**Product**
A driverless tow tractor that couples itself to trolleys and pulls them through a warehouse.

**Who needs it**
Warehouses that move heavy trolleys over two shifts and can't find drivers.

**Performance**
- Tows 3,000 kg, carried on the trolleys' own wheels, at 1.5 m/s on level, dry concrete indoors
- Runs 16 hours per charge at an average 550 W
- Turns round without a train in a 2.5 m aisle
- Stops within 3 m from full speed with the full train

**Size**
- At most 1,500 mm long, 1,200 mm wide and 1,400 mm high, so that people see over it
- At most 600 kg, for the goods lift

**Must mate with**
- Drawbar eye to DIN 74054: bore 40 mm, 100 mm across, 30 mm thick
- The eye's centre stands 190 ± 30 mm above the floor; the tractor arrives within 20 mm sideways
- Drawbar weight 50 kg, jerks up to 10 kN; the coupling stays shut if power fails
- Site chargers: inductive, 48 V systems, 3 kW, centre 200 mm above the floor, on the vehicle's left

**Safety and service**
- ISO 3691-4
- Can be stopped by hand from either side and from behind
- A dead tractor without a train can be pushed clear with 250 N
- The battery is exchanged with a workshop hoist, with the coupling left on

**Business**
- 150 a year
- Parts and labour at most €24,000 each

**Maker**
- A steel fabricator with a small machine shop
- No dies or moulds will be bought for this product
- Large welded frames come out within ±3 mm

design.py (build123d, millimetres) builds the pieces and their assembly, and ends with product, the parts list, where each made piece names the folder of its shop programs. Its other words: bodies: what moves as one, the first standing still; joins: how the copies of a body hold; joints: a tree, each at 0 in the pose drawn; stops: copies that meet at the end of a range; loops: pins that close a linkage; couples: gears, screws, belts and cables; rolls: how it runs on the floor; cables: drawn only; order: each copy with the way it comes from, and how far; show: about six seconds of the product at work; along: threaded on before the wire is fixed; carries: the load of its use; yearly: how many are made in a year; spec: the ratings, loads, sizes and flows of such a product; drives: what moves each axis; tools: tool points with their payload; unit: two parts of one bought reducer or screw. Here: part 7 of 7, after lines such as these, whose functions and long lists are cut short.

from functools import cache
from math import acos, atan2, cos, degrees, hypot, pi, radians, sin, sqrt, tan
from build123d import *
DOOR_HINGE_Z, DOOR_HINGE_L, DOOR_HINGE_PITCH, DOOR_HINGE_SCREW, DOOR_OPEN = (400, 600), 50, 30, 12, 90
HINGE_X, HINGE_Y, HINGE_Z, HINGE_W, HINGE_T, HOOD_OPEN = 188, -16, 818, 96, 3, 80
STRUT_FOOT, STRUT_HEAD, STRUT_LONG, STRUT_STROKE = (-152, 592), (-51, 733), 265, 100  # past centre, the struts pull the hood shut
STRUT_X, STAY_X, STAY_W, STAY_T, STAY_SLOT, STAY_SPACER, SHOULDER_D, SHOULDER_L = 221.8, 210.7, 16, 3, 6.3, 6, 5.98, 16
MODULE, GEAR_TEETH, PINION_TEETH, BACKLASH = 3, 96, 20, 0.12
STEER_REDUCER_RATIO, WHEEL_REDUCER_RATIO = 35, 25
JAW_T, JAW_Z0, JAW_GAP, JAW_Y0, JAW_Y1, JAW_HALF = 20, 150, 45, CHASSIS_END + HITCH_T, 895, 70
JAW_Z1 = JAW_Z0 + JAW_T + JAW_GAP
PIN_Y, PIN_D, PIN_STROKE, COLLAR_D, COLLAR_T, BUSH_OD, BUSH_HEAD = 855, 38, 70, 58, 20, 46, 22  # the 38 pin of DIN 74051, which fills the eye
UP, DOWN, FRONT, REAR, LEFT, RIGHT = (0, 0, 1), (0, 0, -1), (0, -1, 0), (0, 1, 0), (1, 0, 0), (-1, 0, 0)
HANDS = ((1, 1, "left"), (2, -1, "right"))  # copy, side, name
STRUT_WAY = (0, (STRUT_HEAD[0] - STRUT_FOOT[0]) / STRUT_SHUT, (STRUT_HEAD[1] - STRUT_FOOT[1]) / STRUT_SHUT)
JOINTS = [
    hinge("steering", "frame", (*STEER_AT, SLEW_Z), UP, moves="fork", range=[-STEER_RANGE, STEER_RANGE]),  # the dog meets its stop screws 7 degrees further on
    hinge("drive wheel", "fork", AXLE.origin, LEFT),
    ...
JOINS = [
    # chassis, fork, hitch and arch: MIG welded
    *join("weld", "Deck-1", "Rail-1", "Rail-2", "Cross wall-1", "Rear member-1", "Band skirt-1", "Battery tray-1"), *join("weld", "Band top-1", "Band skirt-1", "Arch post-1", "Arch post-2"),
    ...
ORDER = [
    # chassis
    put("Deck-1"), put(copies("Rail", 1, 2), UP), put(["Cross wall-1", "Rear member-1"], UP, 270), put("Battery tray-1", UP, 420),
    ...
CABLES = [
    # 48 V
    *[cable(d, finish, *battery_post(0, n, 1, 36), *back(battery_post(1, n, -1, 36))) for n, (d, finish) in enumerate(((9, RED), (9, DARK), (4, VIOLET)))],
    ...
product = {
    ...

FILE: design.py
    "joins": JOINS,
    "joints": JOINTS,
    "stops": [{"joint": "hitch pin", "at": 0, "between": ["Hitch pin-1", "Upper bush-1"]}, {"joint": "hitch pin", "at": PIN_STROKE, "between": ["Hitch actuator rod-1", "Hitch actuator case-1"]},
              {"joint": "hood", "at": 0, "between": ["Hood centre-1", "Hood seal-1"]}, {"joint": "hood", "at": HOOD_OPEN, "between": ["Hood stay-1", "Shoulder screw-2"]},
              {"joint": "door", "at": 0, "between": ["Door gasket-1", "Left flank-1"]}, {"joint": "door", "at": DOOR_OPEN, "between": ["Door-1", "Door hinge base-1"]}],
    "loops": [{"between": [f"{hand} strut tube", "hood"], "at": [k * STRUT_X, *STRUT_HEAD], "axis": LEFT} for n, k, hand in HANDS]
    + [{"between": [f"{hand} stay", "frame"], "type": "slot", "at": [k * STAY_X, *STRUT_FOOT], "axis": LEFT, "along": STRUT_WAY} for n, k, hand in HANDS],
    "couples": [{"follows": "traction rotor", "drive": "drive wheel", "ratio": -WHEEL_REDUCER_RATIO, "between": ["Wheel reducer sun shaft-1", "Wheel reducer hub-1"], "unit": True},
                {"follows": "pinion", "drive": "steering", "ratio": -GEAR_TEETH / PINION_TEETH, "between": ["Steering pinion-1", "Steering gear-1"]},
                {"follows": "steering rotor", "drive": "pinion", "ratio": STEER_REDUCER_RATIO, "between": ["Steering reducer sun shaft-1", "Steering reducer output shaft-1"], "unit": True}],
    "rolls": {"along": FRONT, "wheels": [["drive wheel", "Drive tyre-1"], ["left wheel", "Rear wheel tread-1"], ["right wheel", "Rear wheel tread-2"]], "driven_by": "drive wheel"},
    "drives": [  # 6.4 N m x 25 x 0.94 at the wheel, 1.5 m/s; 1.27 N m x 168 x 0.7 at the fork, with the speed limited by the controller
        {"joint": "drive wheel", "by": ["Traction motor stator-1", "Traction motor rotor-1"], "rated": 150, "peak": 300, "speed": 688, "brake": True},
        {"joint": "steering", "by": ["Steering motor stator-1", "Steering motor rotor-1"], "rated": 150, "peak": 220, "speed": 60},
        {"joint": "hitch pin", "by": ["Hitch actuator case-1", "Hitch actuator rod-1"], "rated": 750, "peak": 750, "speed": 20, "brake": True}],
    # The 3000 kg that it tows stand on their own wheels: the jaw bears the drawbar's weight, and the pin the pull.
    "tools": [{"on": "Lower jaw-1", "at": [0, PIN_Y, JAW_Z0 + JAW_T], "payload_kg": 50}],
    "carries": [{"on": ["Hitch pin-1"], "newtons": 1400, "way": REAR}],
    "cables": CABLES,
    "order": ORDER,
    "show": [{"move": {"hitch pin": PIN_STROKE}, "seconds": 0.7}, {"move": {"drive wheel": -110}, "seconds": 0.9}, {"move": {"hitch pin": 0}, "seconds": 0.7}, {"light": True, "seconds": 0.3},
             {"move": {"drive wheel": 300}, "seconds": 1.6}, {"move": {"steering": 60}, "seconds": 0.7}, {"move": {"steering": -60}, "seconds": 1}, {"move": {"steering": 0}, "seconds": 0.6},
             {"move": {"hood": HOOD_OPEN}, "seconds": 1}, {"move": {"hood": 0}, "seconds": 0.8}],
    "spec": {"grams": 570000,
             "size": [None, None, 1185], "volts": 48, "watts": 550, "run_hours": 16,
             "loads": [{"on": "Hitch pin-1", "newtons": 10000, "way": REAR, "at": [0, PIN_Y, JAW_Z1 - JAW_GAP / 2]}, {"joint": "drive wheel", "newton_metres": 300}, {"joint": "steering", "newton_metres": 220}]},
}
